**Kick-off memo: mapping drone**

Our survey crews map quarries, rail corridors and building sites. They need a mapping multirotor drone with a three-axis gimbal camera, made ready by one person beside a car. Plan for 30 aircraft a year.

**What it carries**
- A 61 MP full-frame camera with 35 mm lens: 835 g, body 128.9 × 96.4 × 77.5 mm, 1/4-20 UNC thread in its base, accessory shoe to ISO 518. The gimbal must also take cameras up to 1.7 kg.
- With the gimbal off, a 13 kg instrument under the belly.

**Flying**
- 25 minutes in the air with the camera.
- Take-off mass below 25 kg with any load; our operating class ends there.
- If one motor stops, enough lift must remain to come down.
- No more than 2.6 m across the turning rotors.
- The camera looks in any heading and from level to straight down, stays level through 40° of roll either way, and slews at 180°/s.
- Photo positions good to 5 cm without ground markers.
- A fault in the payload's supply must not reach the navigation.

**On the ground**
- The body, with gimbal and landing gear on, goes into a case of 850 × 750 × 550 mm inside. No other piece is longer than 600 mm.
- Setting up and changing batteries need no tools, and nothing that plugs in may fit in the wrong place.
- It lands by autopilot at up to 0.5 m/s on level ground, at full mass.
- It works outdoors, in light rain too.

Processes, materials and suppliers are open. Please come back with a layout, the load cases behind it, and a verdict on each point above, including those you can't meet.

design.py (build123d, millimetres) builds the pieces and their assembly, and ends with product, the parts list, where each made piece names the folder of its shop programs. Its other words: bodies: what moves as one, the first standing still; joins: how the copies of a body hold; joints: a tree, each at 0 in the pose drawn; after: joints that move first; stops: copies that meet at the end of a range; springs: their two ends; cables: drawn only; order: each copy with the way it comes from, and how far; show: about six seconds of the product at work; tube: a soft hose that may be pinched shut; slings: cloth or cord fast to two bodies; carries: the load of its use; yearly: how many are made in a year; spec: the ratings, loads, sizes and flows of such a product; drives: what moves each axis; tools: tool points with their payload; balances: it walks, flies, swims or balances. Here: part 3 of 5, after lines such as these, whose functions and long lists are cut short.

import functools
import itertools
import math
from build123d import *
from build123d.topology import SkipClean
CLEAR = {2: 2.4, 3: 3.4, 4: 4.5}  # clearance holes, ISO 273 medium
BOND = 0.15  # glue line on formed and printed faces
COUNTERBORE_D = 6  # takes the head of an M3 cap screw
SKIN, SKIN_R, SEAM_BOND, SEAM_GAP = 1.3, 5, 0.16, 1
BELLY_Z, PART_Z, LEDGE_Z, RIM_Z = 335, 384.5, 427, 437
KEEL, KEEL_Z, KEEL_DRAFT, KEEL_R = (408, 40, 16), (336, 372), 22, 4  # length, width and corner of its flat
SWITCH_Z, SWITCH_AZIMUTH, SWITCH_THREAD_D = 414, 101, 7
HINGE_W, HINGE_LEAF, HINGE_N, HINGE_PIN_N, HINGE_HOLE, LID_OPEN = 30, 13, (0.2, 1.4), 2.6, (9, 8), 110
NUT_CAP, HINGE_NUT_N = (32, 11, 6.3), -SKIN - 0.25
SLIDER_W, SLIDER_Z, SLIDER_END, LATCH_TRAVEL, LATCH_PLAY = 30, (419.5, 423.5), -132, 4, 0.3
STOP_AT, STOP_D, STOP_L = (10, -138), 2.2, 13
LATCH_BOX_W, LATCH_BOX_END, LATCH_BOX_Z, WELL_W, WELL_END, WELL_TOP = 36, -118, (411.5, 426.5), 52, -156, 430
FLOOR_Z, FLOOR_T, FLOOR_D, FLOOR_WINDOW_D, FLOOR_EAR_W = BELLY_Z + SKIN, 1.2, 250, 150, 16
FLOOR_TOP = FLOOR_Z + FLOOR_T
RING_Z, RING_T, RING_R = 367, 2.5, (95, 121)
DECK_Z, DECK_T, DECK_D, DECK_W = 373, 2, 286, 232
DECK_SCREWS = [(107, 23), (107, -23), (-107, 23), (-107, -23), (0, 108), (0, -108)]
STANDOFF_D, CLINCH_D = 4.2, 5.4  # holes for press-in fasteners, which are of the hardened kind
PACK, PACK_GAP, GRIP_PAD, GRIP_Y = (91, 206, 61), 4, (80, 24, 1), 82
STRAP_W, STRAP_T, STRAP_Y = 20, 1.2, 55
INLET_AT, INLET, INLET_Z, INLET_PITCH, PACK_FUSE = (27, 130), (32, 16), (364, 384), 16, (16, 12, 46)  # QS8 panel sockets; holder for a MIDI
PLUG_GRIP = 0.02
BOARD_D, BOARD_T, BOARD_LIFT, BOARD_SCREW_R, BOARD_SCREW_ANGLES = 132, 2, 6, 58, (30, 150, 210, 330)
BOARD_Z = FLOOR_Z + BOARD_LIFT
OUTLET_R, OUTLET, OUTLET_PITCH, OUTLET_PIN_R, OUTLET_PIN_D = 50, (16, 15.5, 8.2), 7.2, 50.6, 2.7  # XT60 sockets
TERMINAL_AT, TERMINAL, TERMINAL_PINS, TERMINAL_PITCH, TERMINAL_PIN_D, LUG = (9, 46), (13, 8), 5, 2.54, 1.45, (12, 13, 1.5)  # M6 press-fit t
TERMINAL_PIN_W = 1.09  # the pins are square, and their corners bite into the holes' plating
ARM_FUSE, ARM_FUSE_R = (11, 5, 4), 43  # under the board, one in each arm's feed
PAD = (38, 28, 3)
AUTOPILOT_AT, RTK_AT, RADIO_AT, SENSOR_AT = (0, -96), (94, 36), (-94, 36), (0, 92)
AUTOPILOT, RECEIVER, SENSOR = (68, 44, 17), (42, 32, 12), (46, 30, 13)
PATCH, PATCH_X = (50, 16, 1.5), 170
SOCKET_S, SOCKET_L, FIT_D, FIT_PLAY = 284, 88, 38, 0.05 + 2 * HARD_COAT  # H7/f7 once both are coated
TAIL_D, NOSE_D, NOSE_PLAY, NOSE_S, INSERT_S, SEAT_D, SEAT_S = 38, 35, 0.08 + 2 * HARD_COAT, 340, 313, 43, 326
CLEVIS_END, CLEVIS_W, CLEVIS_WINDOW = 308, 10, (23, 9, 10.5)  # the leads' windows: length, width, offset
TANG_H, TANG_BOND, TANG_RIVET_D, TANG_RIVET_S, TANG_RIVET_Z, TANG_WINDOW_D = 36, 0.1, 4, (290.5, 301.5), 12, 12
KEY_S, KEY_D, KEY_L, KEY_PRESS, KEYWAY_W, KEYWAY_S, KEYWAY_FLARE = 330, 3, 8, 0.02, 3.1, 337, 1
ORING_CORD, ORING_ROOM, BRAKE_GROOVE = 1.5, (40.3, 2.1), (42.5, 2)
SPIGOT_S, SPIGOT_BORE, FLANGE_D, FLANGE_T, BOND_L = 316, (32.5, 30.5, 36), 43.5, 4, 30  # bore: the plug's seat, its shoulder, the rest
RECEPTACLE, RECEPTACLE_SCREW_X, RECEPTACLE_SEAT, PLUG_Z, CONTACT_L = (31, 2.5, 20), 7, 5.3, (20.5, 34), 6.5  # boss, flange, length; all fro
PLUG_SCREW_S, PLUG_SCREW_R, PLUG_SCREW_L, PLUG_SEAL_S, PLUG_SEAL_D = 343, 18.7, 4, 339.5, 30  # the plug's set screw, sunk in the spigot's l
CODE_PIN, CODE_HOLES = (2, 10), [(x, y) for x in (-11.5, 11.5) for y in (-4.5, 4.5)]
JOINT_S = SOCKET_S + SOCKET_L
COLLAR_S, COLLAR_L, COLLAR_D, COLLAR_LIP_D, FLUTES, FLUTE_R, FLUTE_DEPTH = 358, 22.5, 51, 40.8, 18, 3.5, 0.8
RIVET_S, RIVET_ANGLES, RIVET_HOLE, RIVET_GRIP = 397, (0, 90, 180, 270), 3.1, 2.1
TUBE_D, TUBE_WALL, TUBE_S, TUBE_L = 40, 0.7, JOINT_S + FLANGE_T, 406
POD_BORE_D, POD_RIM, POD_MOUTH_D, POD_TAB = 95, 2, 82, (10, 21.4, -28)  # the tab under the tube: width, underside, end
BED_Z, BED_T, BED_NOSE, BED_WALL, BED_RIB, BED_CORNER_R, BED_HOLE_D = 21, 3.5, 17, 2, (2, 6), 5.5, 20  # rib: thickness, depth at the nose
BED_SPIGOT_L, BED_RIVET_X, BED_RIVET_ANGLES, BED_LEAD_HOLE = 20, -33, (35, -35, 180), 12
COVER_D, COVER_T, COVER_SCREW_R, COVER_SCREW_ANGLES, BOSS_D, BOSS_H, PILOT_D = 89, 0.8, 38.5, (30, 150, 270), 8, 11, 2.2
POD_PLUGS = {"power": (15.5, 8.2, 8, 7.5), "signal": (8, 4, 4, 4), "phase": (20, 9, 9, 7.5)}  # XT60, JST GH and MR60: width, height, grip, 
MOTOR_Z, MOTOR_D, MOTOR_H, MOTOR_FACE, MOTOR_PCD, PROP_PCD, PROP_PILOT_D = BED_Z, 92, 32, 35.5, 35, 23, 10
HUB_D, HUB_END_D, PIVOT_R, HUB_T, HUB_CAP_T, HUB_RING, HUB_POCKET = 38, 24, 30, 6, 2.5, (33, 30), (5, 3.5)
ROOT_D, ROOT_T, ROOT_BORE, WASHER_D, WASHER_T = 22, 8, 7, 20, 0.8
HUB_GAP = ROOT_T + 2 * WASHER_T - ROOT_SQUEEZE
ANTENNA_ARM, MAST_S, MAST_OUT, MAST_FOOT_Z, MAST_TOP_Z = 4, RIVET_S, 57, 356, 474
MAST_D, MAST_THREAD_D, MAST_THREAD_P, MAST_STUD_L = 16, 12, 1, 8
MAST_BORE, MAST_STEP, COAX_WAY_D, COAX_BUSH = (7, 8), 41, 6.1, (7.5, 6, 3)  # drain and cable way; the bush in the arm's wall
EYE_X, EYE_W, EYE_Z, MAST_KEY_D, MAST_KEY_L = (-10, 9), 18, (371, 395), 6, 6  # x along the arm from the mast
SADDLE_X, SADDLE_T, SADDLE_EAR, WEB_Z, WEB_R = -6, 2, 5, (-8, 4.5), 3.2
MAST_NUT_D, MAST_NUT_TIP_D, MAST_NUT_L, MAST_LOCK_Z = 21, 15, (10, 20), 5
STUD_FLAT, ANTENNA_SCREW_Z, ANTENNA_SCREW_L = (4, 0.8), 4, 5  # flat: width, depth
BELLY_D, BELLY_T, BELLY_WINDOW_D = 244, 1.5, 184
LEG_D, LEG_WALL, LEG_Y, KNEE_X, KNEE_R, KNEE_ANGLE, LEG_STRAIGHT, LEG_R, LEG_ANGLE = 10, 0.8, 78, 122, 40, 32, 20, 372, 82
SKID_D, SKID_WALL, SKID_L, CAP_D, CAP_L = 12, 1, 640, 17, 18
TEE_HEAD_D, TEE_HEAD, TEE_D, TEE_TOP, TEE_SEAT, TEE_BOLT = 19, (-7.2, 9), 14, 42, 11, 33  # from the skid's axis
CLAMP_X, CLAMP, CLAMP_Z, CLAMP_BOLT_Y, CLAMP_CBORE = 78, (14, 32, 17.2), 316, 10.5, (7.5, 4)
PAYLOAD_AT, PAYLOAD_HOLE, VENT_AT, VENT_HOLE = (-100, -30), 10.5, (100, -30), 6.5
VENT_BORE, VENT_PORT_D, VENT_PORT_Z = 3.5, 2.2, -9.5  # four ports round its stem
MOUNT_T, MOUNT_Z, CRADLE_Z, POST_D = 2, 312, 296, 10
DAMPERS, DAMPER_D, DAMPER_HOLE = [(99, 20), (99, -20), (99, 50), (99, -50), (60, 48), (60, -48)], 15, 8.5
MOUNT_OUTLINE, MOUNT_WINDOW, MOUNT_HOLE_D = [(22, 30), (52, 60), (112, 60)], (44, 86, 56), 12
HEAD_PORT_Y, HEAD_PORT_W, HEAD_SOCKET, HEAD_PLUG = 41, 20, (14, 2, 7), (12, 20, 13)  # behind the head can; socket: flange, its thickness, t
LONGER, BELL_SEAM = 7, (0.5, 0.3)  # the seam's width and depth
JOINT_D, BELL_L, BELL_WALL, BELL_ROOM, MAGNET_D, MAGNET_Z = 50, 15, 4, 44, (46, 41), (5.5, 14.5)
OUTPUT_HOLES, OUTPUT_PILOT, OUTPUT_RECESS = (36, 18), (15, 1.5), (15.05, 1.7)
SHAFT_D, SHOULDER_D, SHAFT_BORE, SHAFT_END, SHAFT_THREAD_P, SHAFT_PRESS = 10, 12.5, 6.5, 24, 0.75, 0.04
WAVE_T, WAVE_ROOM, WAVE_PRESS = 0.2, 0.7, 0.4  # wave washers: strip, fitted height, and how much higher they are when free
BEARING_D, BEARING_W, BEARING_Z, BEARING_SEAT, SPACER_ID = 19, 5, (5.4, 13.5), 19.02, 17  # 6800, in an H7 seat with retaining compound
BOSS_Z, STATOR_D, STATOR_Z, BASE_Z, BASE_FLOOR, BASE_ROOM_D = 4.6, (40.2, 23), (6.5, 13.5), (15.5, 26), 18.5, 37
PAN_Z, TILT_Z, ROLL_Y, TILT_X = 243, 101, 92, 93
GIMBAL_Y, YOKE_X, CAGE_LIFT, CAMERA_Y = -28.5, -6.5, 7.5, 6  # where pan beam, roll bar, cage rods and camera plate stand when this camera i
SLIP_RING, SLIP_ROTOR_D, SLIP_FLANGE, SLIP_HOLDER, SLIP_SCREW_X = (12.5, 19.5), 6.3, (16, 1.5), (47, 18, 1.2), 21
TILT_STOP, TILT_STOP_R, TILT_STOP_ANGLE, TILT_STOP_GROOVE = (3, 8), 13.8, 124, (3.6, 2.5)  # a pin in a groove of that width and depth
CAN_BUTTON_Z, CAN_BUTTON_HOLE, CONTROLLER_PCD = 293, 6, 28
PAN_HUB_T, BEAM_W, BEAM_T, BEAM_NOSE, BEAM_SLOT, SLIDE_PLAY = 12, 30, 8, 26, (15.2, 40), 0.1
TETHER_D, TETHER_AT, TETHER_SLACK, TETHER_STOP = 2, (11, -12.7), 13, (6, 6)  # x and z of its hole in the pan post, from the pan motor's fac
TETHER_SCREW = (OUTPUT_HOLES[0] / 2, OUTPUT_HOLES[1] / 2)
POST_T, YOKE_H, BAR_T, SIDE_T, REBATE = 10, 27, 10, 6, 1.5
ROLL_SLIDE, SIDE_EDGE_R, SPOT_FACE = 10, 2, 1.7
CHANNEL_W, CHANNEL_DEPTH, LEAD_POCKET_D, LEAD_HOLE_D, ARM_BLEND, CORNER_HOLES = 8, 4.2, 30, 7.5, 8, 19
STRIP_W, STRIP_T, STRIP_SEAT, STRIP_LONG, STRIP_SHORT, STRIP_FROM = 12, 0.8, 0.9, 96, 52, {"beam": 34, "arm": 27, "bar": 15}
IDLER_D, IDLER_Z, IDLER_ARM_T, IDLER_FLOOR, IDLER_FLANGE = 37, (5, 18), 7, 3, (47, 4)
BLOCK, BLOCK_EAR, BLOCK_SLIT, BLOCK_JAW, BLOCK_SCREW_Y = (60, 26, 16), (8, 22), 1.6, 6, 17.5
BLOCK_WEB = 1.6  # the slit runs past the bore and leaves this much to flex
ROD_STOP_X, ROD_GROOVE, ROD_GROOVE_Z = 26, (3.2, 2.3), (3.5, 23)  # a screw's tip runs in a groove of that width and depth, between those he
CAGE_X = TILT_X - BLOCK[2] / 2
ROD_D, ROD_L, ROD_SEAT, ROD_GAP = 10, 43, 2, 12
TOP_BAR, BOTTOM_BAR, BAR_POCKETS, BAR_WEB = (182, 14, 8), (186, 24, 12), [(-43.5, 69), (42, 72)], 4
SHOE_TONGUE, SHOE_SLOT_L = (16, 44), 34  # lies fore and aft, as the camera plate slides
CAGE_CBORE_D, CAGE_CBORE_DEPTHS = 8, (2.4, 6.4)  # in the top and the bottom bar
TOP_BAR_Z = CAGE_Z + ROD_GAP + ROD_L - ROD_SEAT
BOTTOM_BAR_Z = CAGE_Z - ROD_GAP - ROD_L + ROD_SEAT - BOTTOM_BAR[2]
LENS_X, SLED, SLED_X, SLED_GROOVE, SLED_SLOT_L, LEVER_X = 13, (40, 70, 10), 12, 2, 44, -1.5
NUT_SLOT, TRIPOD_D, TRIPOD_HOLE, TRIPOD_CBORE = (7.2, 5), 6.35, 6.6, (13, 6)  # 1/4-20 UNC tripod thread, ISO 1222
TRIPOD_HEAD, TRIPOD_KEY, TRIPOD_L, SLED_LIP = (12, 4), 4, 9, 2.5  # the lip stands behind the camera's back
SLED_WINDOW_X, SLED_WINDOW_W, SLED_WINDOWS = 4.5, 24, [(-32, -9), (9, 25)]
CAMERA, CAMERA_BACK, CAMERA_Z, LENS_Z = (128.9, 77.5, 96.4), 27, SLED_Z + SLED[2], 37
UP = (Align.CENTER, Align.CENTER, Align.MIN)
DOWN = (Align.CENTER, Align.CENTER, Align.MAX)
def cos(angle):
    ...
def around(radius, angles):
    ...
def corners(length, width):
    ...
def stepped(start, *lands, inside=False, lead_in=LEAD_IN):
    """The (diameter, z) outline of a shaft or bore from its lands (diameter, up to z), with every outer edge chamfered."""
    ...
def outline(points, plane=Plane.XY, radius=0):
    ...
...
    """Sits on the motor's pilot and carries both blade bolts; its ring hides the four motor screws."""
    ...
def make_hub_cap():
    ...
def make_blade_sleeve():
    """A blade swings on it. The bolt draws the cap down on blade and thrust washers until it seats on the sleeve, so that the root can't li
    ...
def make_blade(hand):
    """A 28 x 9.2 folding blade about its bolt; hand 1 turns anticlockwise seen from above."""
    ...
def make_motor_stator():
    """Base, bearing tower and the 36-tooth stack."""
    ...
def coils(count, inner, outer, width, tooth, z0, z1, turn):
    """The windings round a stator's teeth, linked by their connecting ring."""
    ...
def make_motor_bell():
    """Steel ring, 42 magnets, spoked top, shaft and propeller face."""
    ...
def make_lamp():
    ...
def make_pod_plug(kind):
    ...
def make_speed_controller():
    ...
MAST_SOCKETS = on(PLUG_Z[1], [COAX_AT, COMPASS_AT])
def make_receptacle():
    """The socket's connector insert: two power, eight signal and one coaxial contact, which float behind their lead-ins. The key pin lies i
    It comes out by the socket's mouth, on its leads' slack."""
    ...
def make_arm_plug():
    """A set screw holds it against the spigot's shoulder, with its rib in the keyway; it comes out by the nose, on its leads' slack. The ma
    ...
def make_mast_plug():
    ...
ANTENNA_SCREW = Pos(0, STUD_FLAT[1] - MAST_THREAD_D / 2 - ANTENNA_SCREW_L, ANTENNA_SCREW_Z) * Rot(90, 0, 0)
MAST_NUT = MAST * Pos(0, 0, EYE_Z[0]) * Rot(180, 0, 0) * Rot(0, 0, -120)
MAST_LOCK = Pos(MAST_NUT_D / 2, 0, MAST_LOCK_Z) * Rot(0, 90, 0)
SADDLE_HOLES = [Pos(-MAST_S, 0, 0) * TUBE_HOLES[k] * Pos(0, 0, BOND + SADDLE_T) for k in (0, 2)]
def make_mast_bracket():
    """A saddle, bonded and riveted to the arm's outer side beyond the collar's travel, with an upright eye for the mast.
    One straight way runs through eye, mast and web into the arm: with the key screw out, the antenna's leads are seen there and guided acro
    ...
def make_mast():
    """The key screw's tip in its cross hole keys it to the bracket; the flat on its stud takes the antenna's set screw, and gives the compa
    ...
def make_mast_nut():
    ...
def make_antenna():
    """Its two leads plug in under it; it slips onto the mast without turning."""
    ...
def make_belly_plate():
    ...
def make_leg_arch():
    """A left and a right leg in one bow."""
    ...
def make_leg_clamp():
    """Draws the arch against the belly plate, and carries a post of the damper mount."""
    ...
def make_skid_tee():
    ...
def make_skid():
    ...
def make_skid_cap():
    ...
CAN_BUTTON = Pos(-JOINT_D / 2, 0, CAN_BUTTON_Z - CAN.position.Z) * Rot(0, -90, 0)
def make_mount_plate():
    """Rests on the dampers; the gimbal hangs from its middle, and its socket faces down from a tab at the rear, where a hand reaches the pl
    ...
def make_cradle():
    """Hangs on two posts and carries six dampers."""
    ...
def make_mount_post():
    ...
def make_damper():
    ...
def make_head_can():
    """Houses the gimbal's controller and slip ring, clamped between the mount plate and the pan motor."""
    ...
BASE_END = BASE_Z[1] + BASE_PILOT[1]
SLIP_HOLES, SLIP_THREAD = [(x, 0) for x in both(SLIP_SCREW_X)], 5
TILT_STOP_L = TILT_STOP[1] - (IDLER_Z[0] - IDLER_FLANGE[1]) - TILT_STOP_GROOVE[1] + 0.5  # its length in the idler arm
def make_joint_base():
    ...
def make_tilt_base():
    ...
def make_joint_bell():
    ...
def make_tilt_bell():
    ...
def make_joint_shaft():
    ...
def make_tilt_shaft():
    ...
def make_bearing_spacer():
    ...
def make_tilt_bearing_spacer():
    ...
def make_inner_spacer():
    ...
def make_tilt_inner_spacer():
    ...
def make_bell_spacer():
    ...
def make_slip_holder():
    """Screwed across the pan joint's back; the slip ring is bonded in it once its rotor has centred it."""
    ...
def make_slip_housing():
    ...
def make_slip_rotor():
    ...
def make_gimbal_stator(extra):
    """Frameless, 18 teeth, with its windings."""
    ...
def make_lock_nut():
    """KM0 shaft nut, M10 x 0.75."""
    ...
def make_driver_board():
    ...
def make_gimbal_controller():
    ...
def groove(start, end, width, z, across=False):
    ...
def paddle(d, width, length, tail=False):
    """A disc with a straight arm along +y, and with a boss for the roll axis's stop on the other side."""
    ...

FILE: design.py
def make_idler_arm():
    """Left solid, against the weight of the tilt motor. It slips over the idler bearing, whose outer ring floats in its seat."""
    shape, (face, back) = paddle(IDLER_D, YOKE_H, ROLL_Y), IDLER_Z
    inner = back - IDLER_ARM_T
    with BuildPart() as arm:
        extrude(shape.moved(Pos(0, 0, inner)), amount=IDLER_ARM_T)
        fillet(arm.edges().group_by(Axis.Z)[-1], SIDE_EDGE_R)
        drum(IDLER_D, face, inner)
        drum(BEARING_SEAT, face, face + BEARING_W + 0.5, mode=Mode.SUBTRACT)
        drum(SPACER_ID - 1, face, back - IDLER_FLOOR, mode=Mode.SUBTRACT)
        holes(on(face, [(0, TILT_STOP_R)], True), TILT_STOP[0] - KEY_PRESS, TILT_STOP_L + 1)
        slab(both(YOKE_H), (ROLL_Y - BAR_T - 0.05, ROLL_Y), (inner, inner + REBATE), Mode.SUBTRACT)
        holes(on(back, YOKE_CORNER), CLEAR[3], IDLER_ARM_T)
        holes(on(back, YOKE_CORNER), COUNTERBORE_D, SPOT_FACE)
    return arm.part


PAN_LOCK = Pos(-JOINT_D / 2, 0, -BEAM_T / 2) * Rot(0, -90, 0)
BEAM_HOLES = [Pos(x, BEAM_END, -BEAM_T / 2) * Rot(-90, 0, 0) for x in both(CORNER_HOLES / 2)]
BAR_HOLES = [Pos(x, y, -BAR_T / 2) * Rot(0, math.copysign(90, x), 0) for x in BAR_ENDS for y in both(CORNER_HOLES / 2)]
CORNER_THREAD = 9


def make_pan_hub():
    """The pan beam slides through it to balance the pan axis, and a thumb screw locks it. A recess under one screw seats the tether's lug."""
    x, y = TETHER_SCREW
    with BuildPart() as hub:
        drum(JOINT_D, -PAN_HUB_T, 0)
        slab(both(BEAM_W / 2), both(JOINT_D), (-BEAM_T, 0), Mode.SUBTRACT)
        slab((x - 4, x + 4), (y - 4, JOINT_D), (-PAN_HUB_T, WASHER_T - PAN_HUB_T), Mode.SUBTRACT)
        holes(on(0, corners(*OUTPUT_HOLES)), CLEAR[3], PAN_HUB_T)
        holes([PAN_LOCK], 4, 11, 1)
    return hub.part


def make_pan_beam():
    start = STRIP_FROM["beam"]
    window = groove(-BEAM_SLOT[1] / 2, BEAM_SLOT[1] / 2, BEAM_SLOT[0], -BEAM_T)
    channel, cover = groove(0, BEAM_END + 10, CHANNEL_W, -BEAM_T), groove(start - 0.1, start + STRIP_SHORT + 0.1, STRIP_W + 0.2, -BEAM_T)
    with BuildPart() as beam:
        slab(both((BEAM_W - SLIDE_PLAY) / 2), (-BEAM_NOSE, BEAM_END), (-BEAM_T, -SLIDE_PLAY))
        fillet(beam.edges().filter_by(Axis.Z).group_by(Axis.Y)[0], 6)
        extrude(window, amount=BEAM_T, mode=Mode.SUBTRACT)
        extrude(channel, amount=CHANNEL_DEPTH, mode=Mode.SUBTRACT)
        extrude(cover, amount=STRIP_SEAT, mode=Mode.SUBTRACT)
        tapped(BEAM_HOLES, 3, CORNER_THREAD)
    return beam.part


def make_post_tether():
    """From under a pan hub screw through the pan post; it catches the camera if the screws between beam and post break."""
    (x, y), (eye_x, z), low = TETHER_SCREW, TETHER_AT, -PAN_HUB_T
    start = y + 8
    run = POST_Y + POST_T / 2 - start
    lean = math.degrees(math.atan2(x - eye_x, run))
    length = (run + POST_T / 2 + TETHER_SLACK) / cos(lean)
    with BuildPart() as tether:
        with Locations(Pos(x, start, z) * Rot(0, 0, lean) * Rot(-90, 0, 0)):
            Cylinder(TETHER_D / 2, length, align=UP)
            with Locations((0, 0, length)):
                Cylinder(TETHER_STOP[0] / 2, TETHER_STOP[1], align=UP)
        slab((x - 2, x + 2), (y + 4, start + 4), (z - 1.5, low + WASHER_T))
        slab((x - 2, x + 2), (y, y + 4), (low, low + WASHER_T))
        drum(7, low, low + WASHER_T, (x, y))
        drum(3.2, low, low + WASHER_T, (x, y), Mode.SUBTRACT)
    return tether.part


def make_roll_bar():
    """Slides sideways on the roll joint's pilot and four screws, to balance the roll axis."""
    start, screws = STRIP_FROM["bar"], [(x - YOKE_X, y) for x, y in corners(*OUTPUT_HOLES)]
    channel, cover = groove(-CHANNEL_W / 2, BAR_ENDS[1] + 10, CHANNEL_W, -BAR_T, True), groove(start - 0.1, start + STRIP_LONG + 0.1, STRIP_W + 0.2, -BAR_T, True)
    slides = [(OUTPUT_RECESS[0], (-YOKE_X, 0), 0, -OUTPUT_RECESS[1]), (LEAD_HOLE_D, (-YOKE_X, 0), 0, -BAR_T),
              *((CLEAR[3], at, 0, -BAR_T) for at in screws), *((COUNTERBORE_D, at, -BAR_T, BAR_T - BLOCK_JAW) for at in screws)]
    with BuildPart() as bar:
        slab(BAR_ENDS, both(YOKE_H / 2), (-BAR_T, 0))
        extrude(channel, amount=CHANNEL_DEPTH, mode=Mode.SUBTRACT)
        extrude(cover, amount=STRIP_SEAT, mode=Mode.SUBTRACT)
        for span in ((BAR_ENDS[0] + 14, -JOINT_D / 2), (JOINT_D / 2 + ROLL_SLIDE, BAR_ENDS[1] - 14)):
            extrude(groove(*span, YOKE_H - 8, 0, True), amount=-CHANNEL_DEPTH, mode=Mode.SUBTRACT)
        for width, at, z, depth in slides:
            extrude(slot(width + ROLL_SLIDE, width, z, at), amount=depth, mode=Mode.SUBTRACT)
        tapped(BAR_HOLES, 3, CORNER_THREAD)
    return bar.part


def make_harness_strip(length):
    shape = groove(0, length, STRIP_W, 0)
    with BuildPart() as strip:
        extrude(shape, amount=STRIP_T)
    return strip.part


def make_long_strip():
    return make_harness_strip(STRIP_LONG)


def make_short_strip():
    return make_harness_strip(STRIP_SHORT)


ROD_STOPS = on(-BLOCK[2], [(x, 0) for x in both(ROD_STOP_X)], True)


def make_cage_clamp():
    """A slit block on the tilt axis; the upper and the lower rod slide in it to suit the camera's height and balance, and a stop screw keeps each from sliding out."""
    (length, width, thick), (ear_w, ear_y) = BLOCK, BLOCK_EAR
    middle = -thick / 2
    with BuildPart() as clamp:
        with BuildSketch() as sketch:
            RectangleRounded(length, width, 3)
            with Locations((0, -ear_y / 2)):
                RectangleRounded(ear_w, ear_y, 2)
            fillet([v for v in sketch.vertices() if abs(v.Y + width / 2) < 0.01 and abs(v.X) < ear_w], 3.5)
        extrude(amount=-thick)
        holes([Pos(length / 2, 0, middle) * Rot(0, 90, 0)], ROD_D, length)
        slab(both(length), (-ear_y, width / 2 - BLOCK_WEB), (middle - BLOCK_SLIT / 2, middle + BLOCK_SLIT / 2), Mode.SUBTRACT)
        holes(on(0, [(0, 0)]), *OUTPUT_RECESS)
        holes(on(0, [(0, 0)]), LEAD_HOLE_D, thick)
        holes(on(0, corners(*OUTPUT_HOLES)), CLEAR[3], thick)
        holes(on(-thick, corners(*OUTPUT_HOLES), True), COUNTERBORE_D, thick - BLOCK_JAW)
        holes(on(0, [(0, -BLOCK_SCREW_Y)]), 3, thick / 2)
        holes(on(-thick, [(0, -BLOCK_SCREW_Y)], True), CLEAR[3], thick / 2)
        holes(ROD_STOPS, 3, thick / 2)
    return clamp.part


ROD_OUTSIDE = stepped(0, (ROD_D - 0.02, ROD_L))
ROD_THREAD = 11


def rod_groove_sketch():
    """x runs along the rod."""
    (low, high), width = ROD_GROOVE_Z, ROD_GROOVE[0]
    return groove(low - width / 2, high + width / 2, width, 0, True)


def make_cage_rod():
    stop_groove = Plane((ROD_D / 2, 0, 0), x_dir=(0, 0, 1), z_dir=(1, 0, 0)) * rod_groove_sketch()
    with BuildPart() as rod:
        revolve(half_section(ROD_OUTSIDE), Axis.Z)
        extrude(stop_groove, amount=ROD_GROOVE[1], dir=(-1, 0, 0), mode=Mode.SUBTRACT)
        tapped(on(ROD_L, [(0, 0)]), 4, ROD_THREAD)
    return rod.part


def make_top_bar():
    """The shoe screw follows the camera plate in the slot of its tongue."""
    length, width, height = TOP_BAR
    rods, shoe = [(x, 0) for x in both(CAGE_X)], slot(SHOE_SLOT_L, CLEAR[4], 0, (LENS_X, CAMERA_Y), 90)
    with BuildPart() as bar:
        with BuildSketch() as sketch:
            RectangleRounded(length, width, 4)
            with Locations((LENS_X, CAMERA_Y)):
                RectangleRounded(*SHOE_TONGUE, 2)
            fillet([v for v in sketch.vertices() if abs(abs(v.Y) - width / 2) < 0.01 and abs(v.X - LENS_X) < SHOE_TONGUE[0]], 5.5)
        extrude(amount=height)
        extrude(shoe, amount=height, mode=Mode.SUBTRACT)
        holes(on(0, rods, True), ROD_D + 0.05, ROD_SEAT)
        holes(on(height, rods), CLEAR[4], height)
        holes(on(height, rods), CAGE_CBORE_D, CAGE_CBORE_DEPTHS[0])
    return bar.part


def make_bottom_bar():
    length, width, height = BOTTOM_BAR
    rods = [(x, 0) for x in both(CAGE_X)]
    with BuildPart() as bar:
        with BuildSketch():
            RectangleRounded(length, width, 5)
        extrude(amount=height)
        with BuildSketch():
            for x, pocket in BAR_POCKETS:
                with Locations((x, 0)):
                    RectangleRounded(pocket, width - 4, 5.5)
        extrude(amount=height - BAR_WEB, mode=Mode.SUBTRACT)
        slab((SLED_X - SLED[0] / 2 - SLIDE_PLAY, SLED_X + SLED[0] / 2 + SLIDE_PLAY), both(width), (height - SLED_GROOVE, height), Mode.SUBTRACT)
        holes(on(height, rods), ROD_D + 0.05, ROD_SEAT)
        holes(on(height, rods + [(LEVER_X, 0)]), CLEAR[4], height)
        holes(on(0, rods, True), CAGE_CBORE_D, CAGE_CBORE_DEPTHS[1])
    return bar.part


def make_camera_plate():
    """Slides fore and aft in the bottom bar to balance the tilt axis. The camera's back lies against its lip, which keeps it from swivelling."""
    length, width, height = SLED
    shift = Pos(LEVER_X - SLED_X, 0, 0)
    through, nut = shift * groove(-SLED_SLOT_L / 2, SLED_SLOT_L / 2, CLEAR[4], 0), shift * groove(-SLED_SLOT_L / 2 - 3, SLED_SLOT_L / 2 + 3, NUT_SLOT[0], height)
    with BuildPart() as plate:
        with BuildSketch():
            RectangleRounded(length, width, 4)
        extrude(amount=height + SLED_LIP)
        slab(both(length), (-width, CAMERA_BACK), (height, height + SLED_LIP), Mode.SUBTRACT)
        extrude(through, amount=height, mode=Mode.SUBTRACT)
        extrude(nut, amount=-NUT_SLOT[1], mode=Mode.SUBTRACT)
        with BuildSketch():
            for front, rear in SLED_WINDOWS:
                with Locations((SLED_WINDOW_X, (front + rear) / 2)):
                    RectangleRounded(SLED_WINDOW_W, rear - front, 5.5)
        extrude(amount=height, mode=Mode.SUBTRACT)
        holes(on(height, [(LENS_X - SLED_X, 0)]), TRIPOD_HOLE, height)
        holes(on(0, [(LENS_X - SLED_X, 0)], True), *TRIPOD_CBORE)
    return plate.part


# ---------------------------------------------------------------- bought units
def lens_bayonet():
    with BuildPart() as bayonet:
        drum(46, -3, 0)
        drum(50, -4.5, -3)
    return bayonet.part


def make_camera():
    """Full-frame mirrorless body; its origin is the tripod thread, its shoe is to ISO 518."""
    width, depth, height = CAMERA
    left, right, deck, hump, bayonet = -74, 50, 73, 91, lens_bayonet()
    finder = outline([(-24, deck - 1), (24, deck - 1), (17, hump), (-17, hump)], Plane.XZ.offset(18))
    with BuildPart() as camera:
        slab((left, right), (-14, CAMERA_BACK), (0, deck))
        fillet(camera.edges().filter_by(Axis.Z), 6)
        fillet(camera.edges().group_by(Axis.Z)[-1], 3)
        with BuildPart() as grip:
            slab((left + 0.5, left + 30), (-42, 0), (0, deck - 5))
            fillet(grip.edges().filter_by(Axis.Z).group_by(Axis.Y)[0], 13)
            fillet(grip.edges().group_by(Axis.Z)[-1], 5)
        extrude(finder, amount=46, dir=(0, 1, 0))
        slab(both(16), (CAMERA_BACK, depth - 42), (deck - 3, hump - 2))
        slab(both(11), both(10), (hump, height))
        slab(both(9.3), (-9, 10), (height - 3.5, height - 1.5), Mode.SUBTRACT)
        slab(both(6.25), (-9, 10), (height - 1.5, height), Mode.SUBTRACT)
        for d, top, at in ((19, 9, (-37, 4)), (17, 6, (-62, 14)), (11, -1.5, (-59, -28))):
            drum(d, deck - 6, deck + top, at)
        slab((left - (width - right + left) / 2, right + (width - right + left) / 2), (0, 3), (deck - 12, deck - 6))
        with Locations(Pos(0, -14, LENS_Z) * Rot(90, 0, 0)):
            Cylinder(31, 8, align=UP)
        with Locations(Pos(0, -22, LENS_Z) * Rot(90, 0, 0)):
            add(bayonet, mode=Mode.SUBTRACT)
        holes(on(0, [(0, 0)], True), TRIPOD_D, 7)
    return camera.part


def make_lens():
    barrel_rows = [(60, 0), (60, 3), (64, 5), (64, 12), (66, 12), (66, 20), (65, 20), (65, 22), (66, 22), (66, 30), (64, 30), (64, 39), (62, 40)]
    front_rows = [(58, 40), (58, 38), (52, 38), (52, 37), (46, 37), (46, 36), (40, 36), (32, 35), (32, 33.7), (34, 33), (34, 30)]
    bayonet = lens_bayonet()
    with BuildPart() as lens:
        revolve(half_section(barrel_rows + front_rows), Axis.Z)
        add(bayonet)
    return lens.part

def make_lens_glass():
    with BuildPart() as glass:
        with BuildSketch(Plane.XZ):
            with BuildLine():
                Polyline((0, 36.5), (0, 30), (17, 30), (17, 33))
                TangentArc((0, 36.5), (17, 33), tangent=(1, 0))
            make_face()
        revolve(axis=Axis.Z)
    return glass.part


def make_shoe_adapter():
    with BuildPart() as shoe:
        slab(both(9.1), both(8.9), (-3.4, -1.5))
        slab(both(6), both(8.9), (-1.5, TOP_BAR_Z - CAMERA_Z - CAMERA[2]))
        drum(4, -3.4, 3, mode=Mode.SUBTRACT)
    return shoe.part


def make_thumb_screw(d, length, head_d, head_h):
    with BuildPart() as screw:
        revolve(half_section([(d - 0.8, -length), (d, 0.4 - length), (d, 0), (head_d, 0), (head_d, head_h - 0.5), (head_d - 1, head_h)]), Axis.Z)
        with PolarLocations(head_d / 2 + 0.3, 12):
            Cylinder(0.7, head_h, align=UP, mode=Mode.SUBTRACT)
    return screw.part


def make_tripod_screw():
    """A hexagon key reaches it in the plate's counterbore."""
    head_d, head_h = TRIPOD_HEAD
    return screw(TRIPOD_D, TRIPOD_L, [(head_d, 0), (head_d, head_h - 0.5), (head_d - 1, head_h)], TRIPOD_KEY, 0.75 * head_h)


def make_lever():
    with BuildPart() as lever:
        revolve(half_section([(3.2, -20), (4, -19.6), (4, 0), (9, 0), (10, 2), (10, 8)]), Axis.Z)
        slab((0, 19), both(2.5), (4.5, 8))
    return lever.part


def make_pack():
    with BuildPart() as pack:
        Box(*PACK, align=UP)
        fillet(pack.edges(), 3)
    return pack.part


def make_strap():
    low, high = DECK_Z, PACK_Z + PACK[2]
    with BuildPart() as strap:
        with BuildSketch(Plane.XZ):
            with Locations((0, (low + high) / 2)):
                RectangleRounded(PACK[0] + 2 * STRAP_T, high - low + 2 * STRAP_T, 2 + STRAP_T)
                RectangleRounded(PACK[0], high - low, 2, mode=Mode.SUBTRACT)
        extrude(amount=STRAP_W / 2, both=True)
    return strap.part


def make_inlet():
    with BuildPart() as inlet:
        with BuildSketch(Plane.XY.offset(INLET_Z[0])):
            RectangleRounded(*INLET, 1)
        extrude(amount=INLET_Z[1] - INLET_Z[0])
        slab(both(INLET[0] / 2 + 4), both(INLET[1] / 2 + 2), (RING_Z + RING_T, RING_Z + RING_T + 2))
        slab(both(INLET[0] / 2 - 1.5), both(INLET[1] / 2 - 1.5), (INLET_Z[1] - 10, INLET_Z[1]), Mode.SUBTRACT)
    return inlet.part


def make_pack_plug():
    with BuildPart() as plug:
        slab(both(INLET[0] / 2), both(INLET[1] / 2), (INLET_Z[1], INLET_Z[1] + 14))
        slab(both(INLET[0] / 2 - 1.5), both(INLET[1] / 2 - 1.5 + PLUG_GRIP), (INLET_Z[1] - 9.5, INLET_Z[1]))
    return plug.part


def make_outlet():
    length, width, height = OUTLET
    with BuildPart() as outlet:
        slab((0, length), both(width / 2), (0, height))
        slab((length - 8, length), both(width / 2 - 1.2), (1.2, height - 1.2), Mode.SUBTRACT)
    return outlet.part


def make_outlet_plug():
    length, width, height = OUTLET
    with BuildPart() as plug:
        slab((length, length + 8), both(width / 2), (0, height))
        slab((length - 7.5, length), both(width / 2 - 1.2), (1.2 - PLUG_GRIP, height - 1.2 + PLUG_GRIP))
    return plug.part


def make_payload_connector():
    """The aircraft's end of the payload lead; it is plugged before a payload is hung, and stays in."""
    with BuildPart() as connector:
        drum(16, -12.5, 0)
        with Locations(Pos(0, 0, -7) * Rot(0, 90, 0)):
            Cylinder(4.5, 13, align=UP)
        drum(10, 0, 10)
    return connector.part


def make_head_socket():
    flange_d, flange_t, length = HEAD_SOCKET
    with BuildPart() as socket:
        drum(flange_d, -flange_t, 0)
        drum(10, 0, length)
        drum(7, -flange_t, length - 2, mode=Mode.SUBTRACT)
    return socket.part


def make_head_plug():
    (_, flange_t, length), (d, drop, tail) = HEAD_SOCKET, HEAD_PLUG
    with BuildPart() as plug:
        drum(d, -flange_t - drop, -flange_t)
        fillet(plug.edges().sort_by(Axis.Z)[0], 1)
        drum(7 + PLUG_GRIP, -flange_t, length - 2.5)
        with Locations(Pos(0, 0, d / 2 - flange_t - drop) * Rot(-90, 0, 0)):
            Cylinder(d / 3, tail, align=UP)
    return plug.part


def make_vent():
    """The barometer's static port: an open bore behind four gauzed side ports, under the belly where no rain reaches. The hull follows the outside pressure in under 0.1 s."""
    with BuildPart() as vent:
        revolve(half_section([(7, -13), (7, -4), (10, -4), (10, 0), (6, 0), (6, 8)]), Axis.Z)
        drum(VENT_BORE, VENT_PORT_Z - VENT_PORT_D, 8, mode=Mode.SUBTRACT)
        holes([Rot(0, 0, angle) * Pos(5, 0, VENT_PORT_Z) * Rot(0, 90, 0) for angle in DIAGONALS], VENT_PORT_D, 4)
    return vent.part


def make_push_switch():
    with BuildPart() as switch:
        slab(both(3), both(0.3), (-19.1, -14))
        drum(9.5, -14, -SKIN - 0.2)
        drum(SWITCH_THREAD_D, -SKIN - 0.2, 3)
        drum(4, 3, 8)
    return switch.part


def make_gimbal_button():
    with BuildPart() as button:
        revolve(half_section([(CAN_BUTTON_HOLE - 0.1, -6), (CAN_BUTTON_HOLE - 0.1, 0), (7.5, 0), (7.5, 1.2), (4.5, 1.2), (4.5, 3.5)]), Axis.Z)
    return button.part


def make_grommet(hole, wall, bore):
    with BuildPart() as grommet:
        revolve(half_section([(hole + 0.4, -wall - 1.6), (hole + 1.4, -wall), (hole, -wall), (hole, 0.1), (hole + 3, 0.1), (hole + 2, 2)], [(bore, -wall - 1.6), (bore, 2)]), Axis.Z)
    return grommet.part


def make_terminal():
    """A press-fit terminal block with its ring lug and screw."""
    (side, height), (lug_w, lug_reach, lug_t) = TERMINAL, LUG
    with BuildPart() as terminal:
        slab(both(side / 2), both(side / 2), (0, height))
        with GridLocations(TERMINAL_PITCH, TERMINAL_PITCH, TERMINAL_PINS, TERMINAL_PINS):
            Box(TERMINAL_PIN_W, TERMINAL_PIN_W, BOARD_T + 1.5, align=DOWN)
        slab(both(lug_w / 2), (-lug_w / 2, lug_reach), (height, height + lug_t))
        drum(10.5, height + lug_t, height + lug_t + 3.3)
    return terminal.part


# ---------------------------------------------------------------- standard parts
def screw(d, length, head, key, socket_depth):
    with BuildPart() as piece:
        revolve(half_section([(0.76 * d, -length), (d, 0.12 * d - length), (d, 0), *head]), Axis.Z)
        with BuildSketch(Plane.XY.offset(head[-1][1])):
            RegularPolygon(key / 2, 6, major_radius=False)
        extrude(amount=-socket_depth, mode=Mode.SUBTRACT)
    return piece.part


@functools.cache
def cap_screw(d, length):
    """ISO 4762."""
    head, key = {2: (3.8, 1.5), 3: (5.5, 2.5), 4: (7, 3)}[d]
    return screw(d, length, [(head, 0), (head, 0.9 * d), (0.91 * head, d)], key, 0.55 * d)


@functools.cache
def button_screw(d, length):
    """ISO 7380."""
    head, key = {3: (5.7, 2), 4: (7.6, 2.5), 6: (10.5, 4)}[d]
    return screw(d, length, [(head, 0), (head, 0.08 * d), (0.91 * head, 0.22 * d), (0.71 * head, 0.42 * d), (0.45 * head, 0.55 * d)], key, 0.33 * d)


def set_screw(d, length):
    """ISO 4026; its origin is the end with the socket."""
    with BuildPart() as piece:
        revolve(half_section([(0.76 * d, -length), (d, 0.12 * d - length), (d, 0)]), Axis.Z)
        with BuildSketch():
            RegularPolygon(d / 4, 6, major_radius=False)
        extrude(amount=-0.65 * d, mode=Mode.SUBTRACT)
    return piece.part


def wave_washer(outer, inner):
    """Three waves, drawn at their free height, which reaches into both faces that they press."""
    rise = WAVE_ROOM + WAVE_PRESS - WAVE_T
    with BuildPart() as wave:
        for angle in range(0, 121, 15):
            with BuildSketch(Plane.XZ.rotated((0, 0, angle))):
                with Locations((inner / 2, rise * (1 - cos(3 * angle)) / 2 - WAVE_PRESS / 2)):
                    Rectangle((outer - inner) / 2, WAVE_T, align=Align.MIN)
        loft()
    with BuildPart() as washer:
        with PolarLocations(0, 3):
            add(wave.part)
    return washer.part


def rivet(d, grip):
    """A solid rivet."""
    head = [(0.1 * d, 0.6 * d), (0.9 * d, 0.5 * d), (1.5 * d, 0.25 * d), (1.74 * d, 0), (d, 0)]
    with BuildPart() as piece:
        revolve(half_section([(across, -grip - z) for across, z in head] + head[::-1]), Axis.Z)
    return piece.part


@functools.cache
def tapping_screw(d, length):
    with BuildPart() as piece:
        revolve(half_section([(0.2 * d, -length), (d, 0.8 * d - length), (d, 0), (1.9 * d, 0), (1.9 * d, 0.48 * d), (1.25 * d, 0.83 * d)]), Axis.Z)
        for angle in (0, 90):
            with Locations(Pos(0, 0, 0.83 * d) * Rot(0, 0, angle)):
                Box(d, 0.22 * d, 0.45 * d, align=DOWN, mode=Mode.SUBTRACT)
    return piece.part


@functools.cache
def nut(d, flats, height, collar=0.0):
    with BuildPart() as piece:
        with BuildSketch():
            RegularPolygon(flats / 2, 6, major_radius=False)
        extrude(amount=height)
        if collar:
            drum(0.94 * flats, height, collar)
        drum(d, 0, 2 * flats, mode=Mode.SUBTRACT)
    return piece.part


def clinch_nut():
    d, body, height = 4, 7.9, 2
    with BuildPart() as piece:
        revolve(half_section([(CLINCH_D, -0.9), (CLINCH_D, 0), (body, 0), (body, height)], [(d, -0.9), (d, height)]), Axis.Z)
    return piece.part


def bearing_ring(outer):
    """One ring of a 6800."""
    sizes = (BEARING_D, 13.3) if outer else (12.9, SHAFT_D)
    with BuildPart() as piece:
        revolve(half_section(stepped(0, (sizes[0], BEARING_W), lead_in=0.3 * outer), stepped(0, (sizes[1], BEARING_W), inside=True, lead_in=0.3 * (not outer))), Axis.Z)
    return piece.part


@functools.cache
def dowel(d, length):
    with BuildPart() as piece:
        revolve(half_section(stepped(0, (d, length), lead_in=0.1 * d)), Axis.Z)
    return piece.part


def o_ring(bore):
    with BuildPart() as piece:
        Torus((bore + ORING_CORD) / 2, ORING_CORD / 2)
    return piece.part


# ---------------------------------------------------------------- where the screws sit
def each(frames, places):
    return [frame * place for frame in frames for place in places]


HERE = Location()
PLAIN_ARMS = [arm for k, arm in enumerate(ARMS) if k != ANTENNA_ARM]
MAST_KEY = BAYS[ANTENNA_ARM] * BRACKET * EYE_KEY
SADDLE_RIVETS = each([BAYS[ANTENNA_ARM] * BRACKET], SADDLE_HOLES)
TUBE_RIVETS = [arm * place for k, arm in enumerate(ARMS) for n, place in enumerate(TUBE_HOLES) if k != ANTENNA_ARM or n == 3]
STUB_SCREWS, TANG_RIVETS, BED_RIVETS = each(ARMS, STUB_HOLES), each(ARMS, TANG_HOLES), each(PODS, BED_HOLES[:-1])
POD_RIVETS = each(PODS, [BED_HOLES[-1] * Pos(0, 0, POD_TAB[1] - TUBE_D / 2)])
INSERTS = each(ARMS, [along(INSERT_S)])
MAST_PLUGS = each([INSERTS[ANTENNA_ARM]], MAST_SOCKETS)
RECEPTACLE_SCREWS = each(INSERTS, on(RECEPTACLE_SEAT, RECEPTACLE_HOLES))
# Each station has pins in another two of the four holes, and its own arm in the other two. On any other arm two pins meet, before contacts or thread do.
CODES = list(itertools.combinations(CODE_HOLES, 2))
CODE_PINS = [*(place for insert, code in zip(INSERTS, CODES) for place in each([insert], on(RECEPTACLE[2] - CODE_PIN[1] / 2, code))),
             *(place for insert, code in zip(INSERTS, CODES) for place in each([insert], on(PLUG_Z[0] - CODE_PIN[1] / 2, [at for at in CODE_HOLES if at not in code])))]
MOTOR_SCREWS = each(PODS, on(BED_Z - BED_T, around(MOTOR_PCD / 2, DIAGONALS), True))
COVER_SCREWS = each(COVERS, on(-COVER_T, around(COVER_SCREW_R, COVER_SCREW_ANGLES), True))
HUB_SCREWS = each(HUBS, on(HUB_POCKET[1], around(PROP_PCD / 2, DIAGONALS)))
BLADE_BOLTS = each(PIVOTS, [Pos(0, 0, HUB_GAP + HUB_CAP_T)])
HINGE_SCREWS = each(HINGE_HOLES[-1] + HINGE_HOLES[1], [Pos(0, 0, HINGE_N[1])])
HINGE_NUTS = each(HINGE_HOLES[-1] + HINGE_HOLES[1], [Pos(0, 0, HINGE_NUT_N) * Rot(180, 0, 0)])
LEG_BOLTS, SKID_BOLTS = each(TEES, TEE_HOLES[:1]), each(TEES, TEE_HOLES[1:])
TEE_NUTS = each(LEG_BOLTS, on(-TEE_D, [(0, 0)], True)) + each(SKID_BOLTS, on(-TEE_HEAD_D, [(0, 0)], True))
OUTPUT_SCREWS = each([ROLL, TILT, IDLER], on(-BLOCK_JAW, corners(*OUTPUT_HOLES), True))
POST_SCREWS = each([PAN_POST], on(POST_T, BASE_HOLES + POST_CORNER))
YOKE_SCREWS = each([TILT_ARM], on(SIDE_T - SPOT_FACE, BASE_HOLES + YOKE_CORNER)) + each([IDLER], on(IDLER_Z[1] - SPOT_FACE, YOKE_CORNER))
CAGE_SCREWS = each([YOKE], on(TOP_BAR_Z + TOP_BAR[2] - CAGE_CBORE_DEPTHS[0], [(x, 0) for x in both(CAGE_X)]) + on(BOTTOM_BAR_Z + CAGE_CBORE_DEPTHS[1], [(x, 0) for x in both(CAGE_X)], True))
ROD_STOP_SCREWS = each([TILT, IDLER], ROD_STOPS)
LOCK_SCREW = MAST_NUT * MAST_LOCK * Pos(0, 0, 8 - (MAST_NUT_D - MAST_THREAD_D) / 2)
ANTENNA = MAST * Pos(0, 0, MAST_TOP_Z)
CAMERA_AT = YOKE * Pos(LENS_X, CAMERA_Y, CAMERA_Z)
LENS_AT = CAMERA_AT * Pos(0, -22, LENS_Z) * Rot(90, 0, 0)
SHELF_Z = FLOOR_TOP + PAD[2]
FUSE_Z = PACK_Z + 8

if __name__ == "__main__":
    wall_brace, root_brace, socket, spigot, collar, tube, pod = make_wall_brace(), make_root_brace(), make_socket(), make_spigot(), make_collar(), make_arm_tube(), make_pod()
    motor_mount, pod_cover, hub, hub_cap, stator, bell = make_motor_mount(), make_pod_cover(), make_prop_hub(), make_hub_cap(), make_motor_stator(), make_motor_bell()
    winding, motor_bearing, blades = coils(36, 29.6, 39, 4.8, 2.2, 10, 22, 2.5), ring(21, 12.02, 0, 5), {1: make_blade(1), -1: make_blade(-1)}
    receptacle, arm_plug, key_pin, seal, lamp, esc = make_receptacle(), make_arm_plug(), dowel(KEY_D, KEY_L), o_ring(FIT_D), make_lamp(), make_speed_controller()
    tang_rivet, tube_rivet, pod_rivet = rivet(TANG_RIVET_D, CLEVIS_W), rivet(3, RIVET_GRIP), rivet(3, RIVET_GRIP + POD_TAB[1] - TUBE_D / 2)
    brake_ring, mount_grommet, sleeve = o_ring(TUBE_D), make_grommet(BED_LEAD_HOLE, BED_WALL, 8.2), make_blade_sleeve()
    pod_plugs, mast_plug, plug_seal, plug_screw = {kind: make_pod_plug(kind) for kind in POD_PLUGS}, make_mast_plug(), o_ring(PLUG_SEAL_D), set_screw(3, PLUG_SCREW_L)
    bearing_spring, terminal = wave_washer(BEARING_D - 0.3, SPACER_ID - 0.5), make_terminal()
    blade_washer, clinch, board_post, deck_post = ring(WASHER_D, ROOT_BORE + 0.1, 0, WASHER_T), clinch_nut(), ring(STANDOFF_D, 3, 0, BOARD_LIFT), ring(STANDOFF_D, 3, 0, DECK_Z - RING_Z)
    pad, grip_pad, pack, strap, inlet, pack_plug = make_avionics_pad(), make_grip_pad(), make_pack(), make_strap(), make_inlet(), make_pack_plug()
    outlet, outlet_plug, patch = make_outlet(), make_outlet_plug(), tile(*PATCH, 2)
    arch, leg_clamp, tee, skid, skid_cap = make_leg_arch(), make_leg_clamp(), make_skid_tee(), make_skid(), make_skid_cap()
    cradle, post, damper = make_cradle(), make_mount_post(), make_damper()
    base, gimbal_bell, shaft, spacer, gimbal_stator = make_joint_base(), make_joint_bell(), make_joint_shaft(), make_bearing_spacer(), make_gimbal_stator(LONGER)
    magnets, lock_nut, encoder_ring, driver = ring(*MAGNET_D, MAGNET_Z[0], MAGNET_Z[1] + LONGER), make_lock_nut(), ring(18, SHAFT_D + 0.1, 0, 1.5), make_driver_board()
    inner_spacer, bell_spacer, short_strip = make_inner_spacer(), make_bell_spacer(), make_short_strip()
    outer_ring, inner_ring, long_strip, cage_clamp, rod = bearing_ring(True), bearing_ring(False), make_long_strip(), make_cage_clamp(), make_cage_rod()
    bearings = [place for front, rear in zip(JOINTS, REARS) for place in (front * Pos(0, 0, BEARING_Z[0]), rear * Pos(0, 0, BEARING_Z[1]))] + [IDLER * Pos(0, 0, IDLER_Z[0])]
    assembly = Compound(children=[
        HERE * make_lower_skin(),  # Lower skin-1
        HERE * make_upper_skin(),  # Upper skin-1
        HERE * make_lid(),  # Lid-1
        Pos(0, 0, RIM_Z) * make_gasket(),  # Lid gasket-1
        *[bay * wall_brace for bay in BAYS],  # Wall brace
        HINGE * make_hinge_leaf(-1),  # Hinge body leaf-1
        HINGE * make_hinge_leaf(1),  # Hinge lid leaf-1
        *[place * button_screw(3, 6) for place in HINGE_SCREWS],  # Hinge screw
        *[place * nut(3, 5.5, 2.4) for place in HINGE_NUTS],  # Hinge nut
        HINGE * make_hinge_nut_cap(),  # Hinge nut cap-1
        HERE * make_latch_box(),  # Latch box-1
        HERE * make_latch_slider(),  # Latch slider-1
        Pos(0, SLIDER_END, sum(SLIDER_Z) / 2) * Rot(-90, 0, 0) * make_latch_spring(),  # Latch spring-1
        Pos(*STOP_AT, LATCH_BOX_Z[1]) * tapping_screw(STOP_D, STOP_L),  # Latch stop screw-1
        HERE * make_keeper(),  # Keeper-1
        HERE * make_lanyard_eye(),  # Lanyard eye-1
        HERE * make_lanyard(),  # Lid lanyard-1
        SWITCH * make_push_switch(),  # Arming switch-1
        SWITCH * nut(SWITCH_THREAD_D, 10, 1.8),  # Switch nut-1
        Pos(0, 0, FLOOR_Z) * make_floor_plate(),  # Floor plate-1
        *[place * clinch for place in on(FLOOR_TOP, CLAMP_BOLTS)],  # Floor nut
        *[bay * RIB * root_brace for bay in BAYS],  # Root brace
        *[place * tang_rivet for place in TANG_RIVETS],  # Tang rivet
        *[place * button_screw(3, 8) for place in on(BELLY_Z - BELLY_T, FLOOR_SCREWS, True)],  # Floor screw
        *[place * button_screw(3, 8) for place in on(RING_Z + RING_T, RING_SCREWS)],  # Ring screw
        Pos(0, 0, RING_Z) * make_deck_ring(),  # Deck ring-1
        *[place * deck_post for place in on(RING_Z, DECK_SCREWS)],  # Deck standoff
        Pos(0, 0, DECK_Z) * make_deck(),  # Deck-1
        *[place * Pos(0, 0, WASHER_T * (k == 1)) * button_screw(3, 6) for k, place in enumerate(on(DECK_Z + DECK_T, DECK_SCREWS))],  # Deck screw
        *[place * grip_pad for place in on(DECK_Z + DECK_T, corners(2 * PACK_X, 2 * GRIP_Y))],  # Grip pad
        *[Pos(x, 0, PACK_Z) * pack for x in both(PACK_X)],  # Battery
        *[Pos(x, (PACK[1] + PACK_FUSE[1]) / 2, FUSE_Z) * tile(*PACK_FUSE, 2) for x in both(PACK_X)],  # Battery fuse
        *[place * strap for place in on(0, corners(2 * PACK_X, 2 * STRAP_Y))],  # Battery strap
        *[Pos(x, INLET_AT[1], 0) * inlet for x in both(INLET_AT[0])],  # Battery socket
        *[Pos(x, INLET_AT[1], 0) * pack_plug for x in both(INLET_AT[0])],  # Battery plug
        *[place * board_post for place in on(FLOOR_Z, BOARD_SCREWS)],  # Board standoff
        Pos(0, 0, BOARD_Z) * make_power_board(),  # Power board-1
        *[place * button_screw(3, 6) for place in on(BOARD_Z + BOARD_T, BOARD_SCREWS)],  # Board screw
        *[bay * Pos(OUTLET_R, 0, BOARD_Z + BOARD_T) * outlet for bay in BAYS],  # Power outlet
        *[bay * Pos(OUTLET_R, 0, BOARD_Z + BOARD_T) * outlet_plug for bay in BAYS],  # Outlet plug
        *[Pos(x, TERMINAL_AT[1], BOARD_Z + BOARD_T) * terminal for x in both(TERMINAL_AT[0])],  # Supply terminal
        *[bay * Pos(ARM_FUSE_R, 0, BOARD_Z - ARM_FUSE[2]) * tile(*ARM_FUSE, 0.5) for bay in BAYS],  # Arm fuse
        *[place * pad for place in on(FLOOR_TOP, [AUTOPILOT_AT, RTK_AT, RADIO_AT, SENSOR_AT])],  # Avionics pad
        Pos(*AUTOPILOT_AT, SHELF_Z) * tile(*AUTOPILOT, 4),  # Flight controller-1
        Pos(*RTK_AT, SHELF_Z) * tile(*RECEIVER, 3),  # RTK receiver-1
        Pos(*RADIO_AT, SHELF_Z) * tile(*RECEIVER, 3),  # Radio-1
        Pos(*SENSOR_AT, SHELF_Z) * tile(*SENSOR, 3),  # Current sensor-1
        *[Pos(x, 0, KEEL_Z[0] + SKIN + 0.1) * patch for x in both(PATCH_X)],  # Link antenna
        *[arm * along(SOCKET_S) * socket for arm in ARMS],  # Arm socket
        *[place * receptacle for place in INSERTS],  # Arm receptacle
        *[place * cap_screw(3, 10) for place in RECEPTACLE_SCREWS],  # Receptacle screw
        *[place * dowel(*CODE_PIN) for place in CODE_PINS],  # Code pin
        *[arm * KEY_HOLE * Pos(0, 0, -KEY_L) * key_pin for arm in ARMS],  # Key pin
        *[place * button_screw(3, 5) for place in STUB_SCREWS],  # Stub screw
        *[arm * along(SPIGOT_S) * spigot for arm in PLAIN_ARMS],  # Arm spigot
        ARMS[ANTENNA_ARM] * along(SPIGOT_S) * make_antenna_spigot(),  # Antenna arm spigot-1
        *[place * arm_plug for place in INSERTS],  # Arm plug
        *[arm * along(PLUG_SEAL_S) * plug_seal for arm in ARMS],  # Plug O-ring
        *[arm * PLUG_SCREW * plug_screw for arm in ARMS],  # Plug screw
        *[arm * along(JOINT_S - ORING_ROOM[1] / 2) * seal for arm in ARMS],  # Arm O-ring
        *[arm * along(COLLAR_S) * collar for arm in ARMS],  # Collar
        *[arm * along(COLLAR_S + BRAKE_Z) * brake_ring for arm in ARMS],  # Collar O-ring
        *[arm * Pos(TUBE_S, 0, 0) * tube for arm in PLAIN_ARMS],  # Arm tube
        ARMS[ANTENNA_ARM] * Pos(TUBE_S, 0, 0) * make_antenna_tube(),  # Antenna arm tube-1
        *[place * tube_rivet for place in TUBE_RIVETS],  # Tube rivet
        *[place * pod for place in PODS],  # Pod
        *[place * motor_mount for place in PODS],  # Motor mount
        *[place * tube_rivet for place in BED_RIVETS],  # Mount rivet
        *[place * pod_rivet for place in POD_RIVETS],  # Pod rivet
        *[place * along(BED_X + BED_WALL) * mount_grommet for place in PODS],  # Mount grommet
        *[place * stator for place in MOTORS],  # Motor stator
        *[place * winding for place in MOTORS],  # Motor winding
        *[place * motor_bearing for place in each(MOTORS, [Pos(0, 0, 1), Pos(0, 0, 20)])],  # Motor bearing
        *[place * bell for place in ROTORS],  # Motor bell
        *[place * button_screw(4, 10) for place in MOTOR_SCREWS],  # Motor screw, thread lock
        *[place * Pos(0, 0, -COVER_T) * pod_cover for place in COVERS],  # Pod cover
        *[place * esc for place in COVERS],  # Speed controller
        *[place * ESC_SOCKETS["power"] * pod_plugs["power"] for place in COVERS],  # Pod power plug
        *[place * ESC_SOCKETS["signal"] * pod_plugs["signal"] for place in COVERS],  # Pod signal plug
        *[place * ESC_SOCKETS["phase"] * pod_plugs["phase"] for place in COVERS],  # Phase plug
        *[place * lamp for place in COVERS],  # Position lamp
        *[place * tapping_screw(2.9, 9.5) for place in COVER_SCREWS],  # Cover screw
        *[place * hub for place in HUBS],  # Propeller hub
        *[place * cap_screw(3, 10) for place in HUB_SCREWS],  # Hub screw, thread lock
        *[place * sleeve for place in PIVOTS],  # Blade sleeve
        *[place * blade_washer for place in each(PIVOTS, [HERE, Pos(0, 0, WASHER_T + ROOT_T)])],  # Blade washer
        *[place * Pos(0, 0, WASHER_T) * blades[1] for k, place in enumerate(PIVOTS) if k // 2 % 2 == 0],  # Propeller blade CCW
        *[place * Pos(0, 0, WASHER_T) * blades[-1] for k, place in enumerate(PIVOTS) if k // 2 % 2 == 1],  # Propeller blade CW
        *[place * Pos(0, 0, HUB_T + HUB_GAP) * hub_cap for place in HUBS],  # Hub cap
        *[place * button_screw(4, 18) for place in BLADE_BOLTS],  # Blade bolt, thread lock

        BAYS[ANTENNA_ARM] * BRACKET * make_mast_bracket(),  # Mast bracket-1
        *[place * rivet(3, RIVET_GRIP + SADDLE_T + BOND) for place in SADDLE_RIVETS],  # Saddle rivet
        ARMS[ANTENNA_ARM] * COAX_HOLE * Pos(0, 0, -0.3) * ring(COAX_BUSH[0] - 0.05, COAX_BUSH[1], -COAX_BUSH[2], 0),  # Coax bush-1
        MAST_PLUGS[0] * mast_plug,  # Coax plug-1
        MAST_PLUGS[1] * mast_plug,  # Compass plug-1
        MAST * Pos(0, 0, MAST_FOOT_Z) * make_mast(),  # Mast-1
        MAST_KEY * button_screw(MAST_KEY_D, MAST_KEY_L),  # Mast key screw-1
        MAST_NUT * make_mast_nut(),  # Mast nut-1
        LOCK_SCREW * make_thumb_screw(3, 8, 7, 4),  # Mast lock screw-1
        ANTENNA * make_antenna(),  # GNSS antenna-1
        ANTENNA * ANTENNA_SCREW * set_screw(3, ANTENNA_SCREW_L),  # Antenna screw-1
        Pos(0, 0, BELLY_Z - BELLY_T) * make_belly_plate(),  # Belly plate-1
        Pos(*PAYLOAD_AT, BELLY_Z - BELLY_T) * make_payload_connector(),  # Payload connector-1
        Pos(*PAYLOAD_AT, FLOOR_TOP) * nut(10, 16, 5),  # Connector nut-1
        Pos(*VENT_AT, BELLY_Z - BELLY_T) * make_vent(),  # Pressure vent-1
        Pos(*VENT_AT, FLOOR_TOP) * nut(6, 10, 3),  # Vent nut-1
        *[Pos(0, y, 0) * arch for y in both(LEG_Y)],  # Leg arch
        *[place * leg_clamp for place in on(CLAMP_Z, CLAMPS)],  # Leg clamp
        *[place * cap_screw(4, 20) for place in on(CLAMP_Z + CLAMP_CBORE[1], CLAMP_BOLTS, True)],  # Clamp bolt, nylon patch
        *[place * tee for place in TEES],  # Skid tee
        *[side * FOOT * skid for side in SIDES],  # Skid
        *[place * skid_cap for place in each([side * FOOT for side in SIDES], [Rot(a, 0, 0) * Pos(0, 0, SKID_L / 2) for a in both(90)])],  # Skid cap
        *[place * button_screw(3, 20) for place in LEG_BOLTS],  # Leg bolt
        *[place * button_screw(3, 25) for place in SKID_BOLTS],  # Skid bolt
        *[place * nut(3, 5.5, 2.4, 4) for place in TEE_NUTS],  # Tee nut
        *[place * post for place in on(CRADLE_Z + MOUNT_T, CLAMPS)],  # Mount post
        *[side * Pos(0, 0, CRADLE_Z) * cradle for side in SIDES],  # Damper cradle
        *[place * make_thumb_screw(4, 25, 14, 5) for place in on(CRADLE_Z, CLAMPS, True)],  # Post screw
        *[place * damper for place in each(SIDES, on((MOUNT_Z + CRADLE_Z + MOUNT_T) / 2, DAMPERS))],  # Damper
        Pos(0, 0, MOUNT_Z) * make_mount_plate(),  # Mount plate-1
        Pos(0, 0, MOUNT_Z + MOUNT_T) * make_grommet(MOUNT_HOLE_D, MOUNT_T, 7),  # Head grommet-1
        HEAD_PORT * make_head_socket(),  # Head socket-1
        HEAD_PORT * Pos(0, 0, MOUNT_T) * nut(10, 13, 2.5),  # Head socket nut-1
        HEAD_PORT * make_head_plug(),  # Head plug-1
        Pos(0, 0, MOUNT_Z) * make_gimbal_controller(),  # Gimbal controller-1
        *[place * cap_screw(2, 6) for place in on(MOUNT_Z + MOUNT_T, around(CONTROLLER_PCD / 2, (90, 270)))],  # Controller screw
        CAN * make_head_can(),  # Head can-1
        CAN * CAN_BUTTON * make_gimbal_button(),  # Gimbal button-1
        *[place * cap_screw(3, 45) for place in on(MOUNT_Z + MOUNT_T, BASE_HOLES)],  # Head screw
        REARS[0] * Pos(0, 0, BASE_END) * make_slip_holder(),  # Slip ring holder-1
        *[place * cap_screw(2, 5) for place in each(REARS[:1], on(BASE_END + SLIP_HOLDER[2], SLIP_HOLES))],  # Holder screw
        REARS[0] * make_slip_housing(),  # Slip ring housing-1
        REARS[0] * make_slip_rotor(),  # Slip ring rotor-1
        *[place * base for place in (PAN, ROLL)],  # Joint base
        TILT * make_tilt_base(),  # Tilt base-1
        *[place * outer_ring for place in bearings],  # Bearing outer ring
        *[place * inner_ring for place in bearings],  # Bearing inner ring
        *[place * Pos(0, 0, BEARING_Z[0] + BEARING_W) * spacer for place in (PAN, ROLL)],  # Bearing spacer
        TILT * Pos(0, 0, BEARING_Z[0] + BEARING_W) * make_tilt_bearing_spacer(),  # Tilt bearing spacer-1
        *[place * Pos(0, 0, BEARING_Z[1] - WAVE_ROOM) * bearing_spring for place in REARS],  # Bearing wave washer
        *[place * Pos(0, 0, BEARING_Z[0] + BEARING_W) * inner_spacer for place in (PAN, ROLL)],  # Inner ring spacer
        TILT * Pos(0, 0, BEARING_Z[0] + BEARING_W) * make_tilt_inner_spacer(),  # Tilt inner spacer-1
        *[place * Pos(0, 0, BELL_WALL) * bell_spacer for place in JOINTS],  # Bell spacer
        *[place * gimbal_stator for place in (PAN, ROLL)],  # Gimbal stator
        TILT * make_gimbal_stator(0),  # Tilt stator-1
        *[place * gimbal_bell for place in (PAN, ROLL)],  # Joint bell
        TILT * make_tilt_bell(),  # Tilt bell-1
        *[place * magnets for place in (PAN, ROLL)],  # Gimbal rotor
        TILT * ring(*MAGNET_D, *MAGNET_Z),  # Tilt rotor-1
        *[place * shaft for place in (PAN, ROLL)],  # Joint shaft
        TILT * make_tilt_shaft(),  # Tilt shaft-1
        *[place * Pos(0, 0, BASE_FLOOR) * lock_nut for place in REARS],  # Shaft nut
        *[place * Pos(0, 0, BASE_FLOOR + 4) * encoder_ring for place in REARS],  # Encoder ring
        *[place * driver for place in REARS],  # Driver board
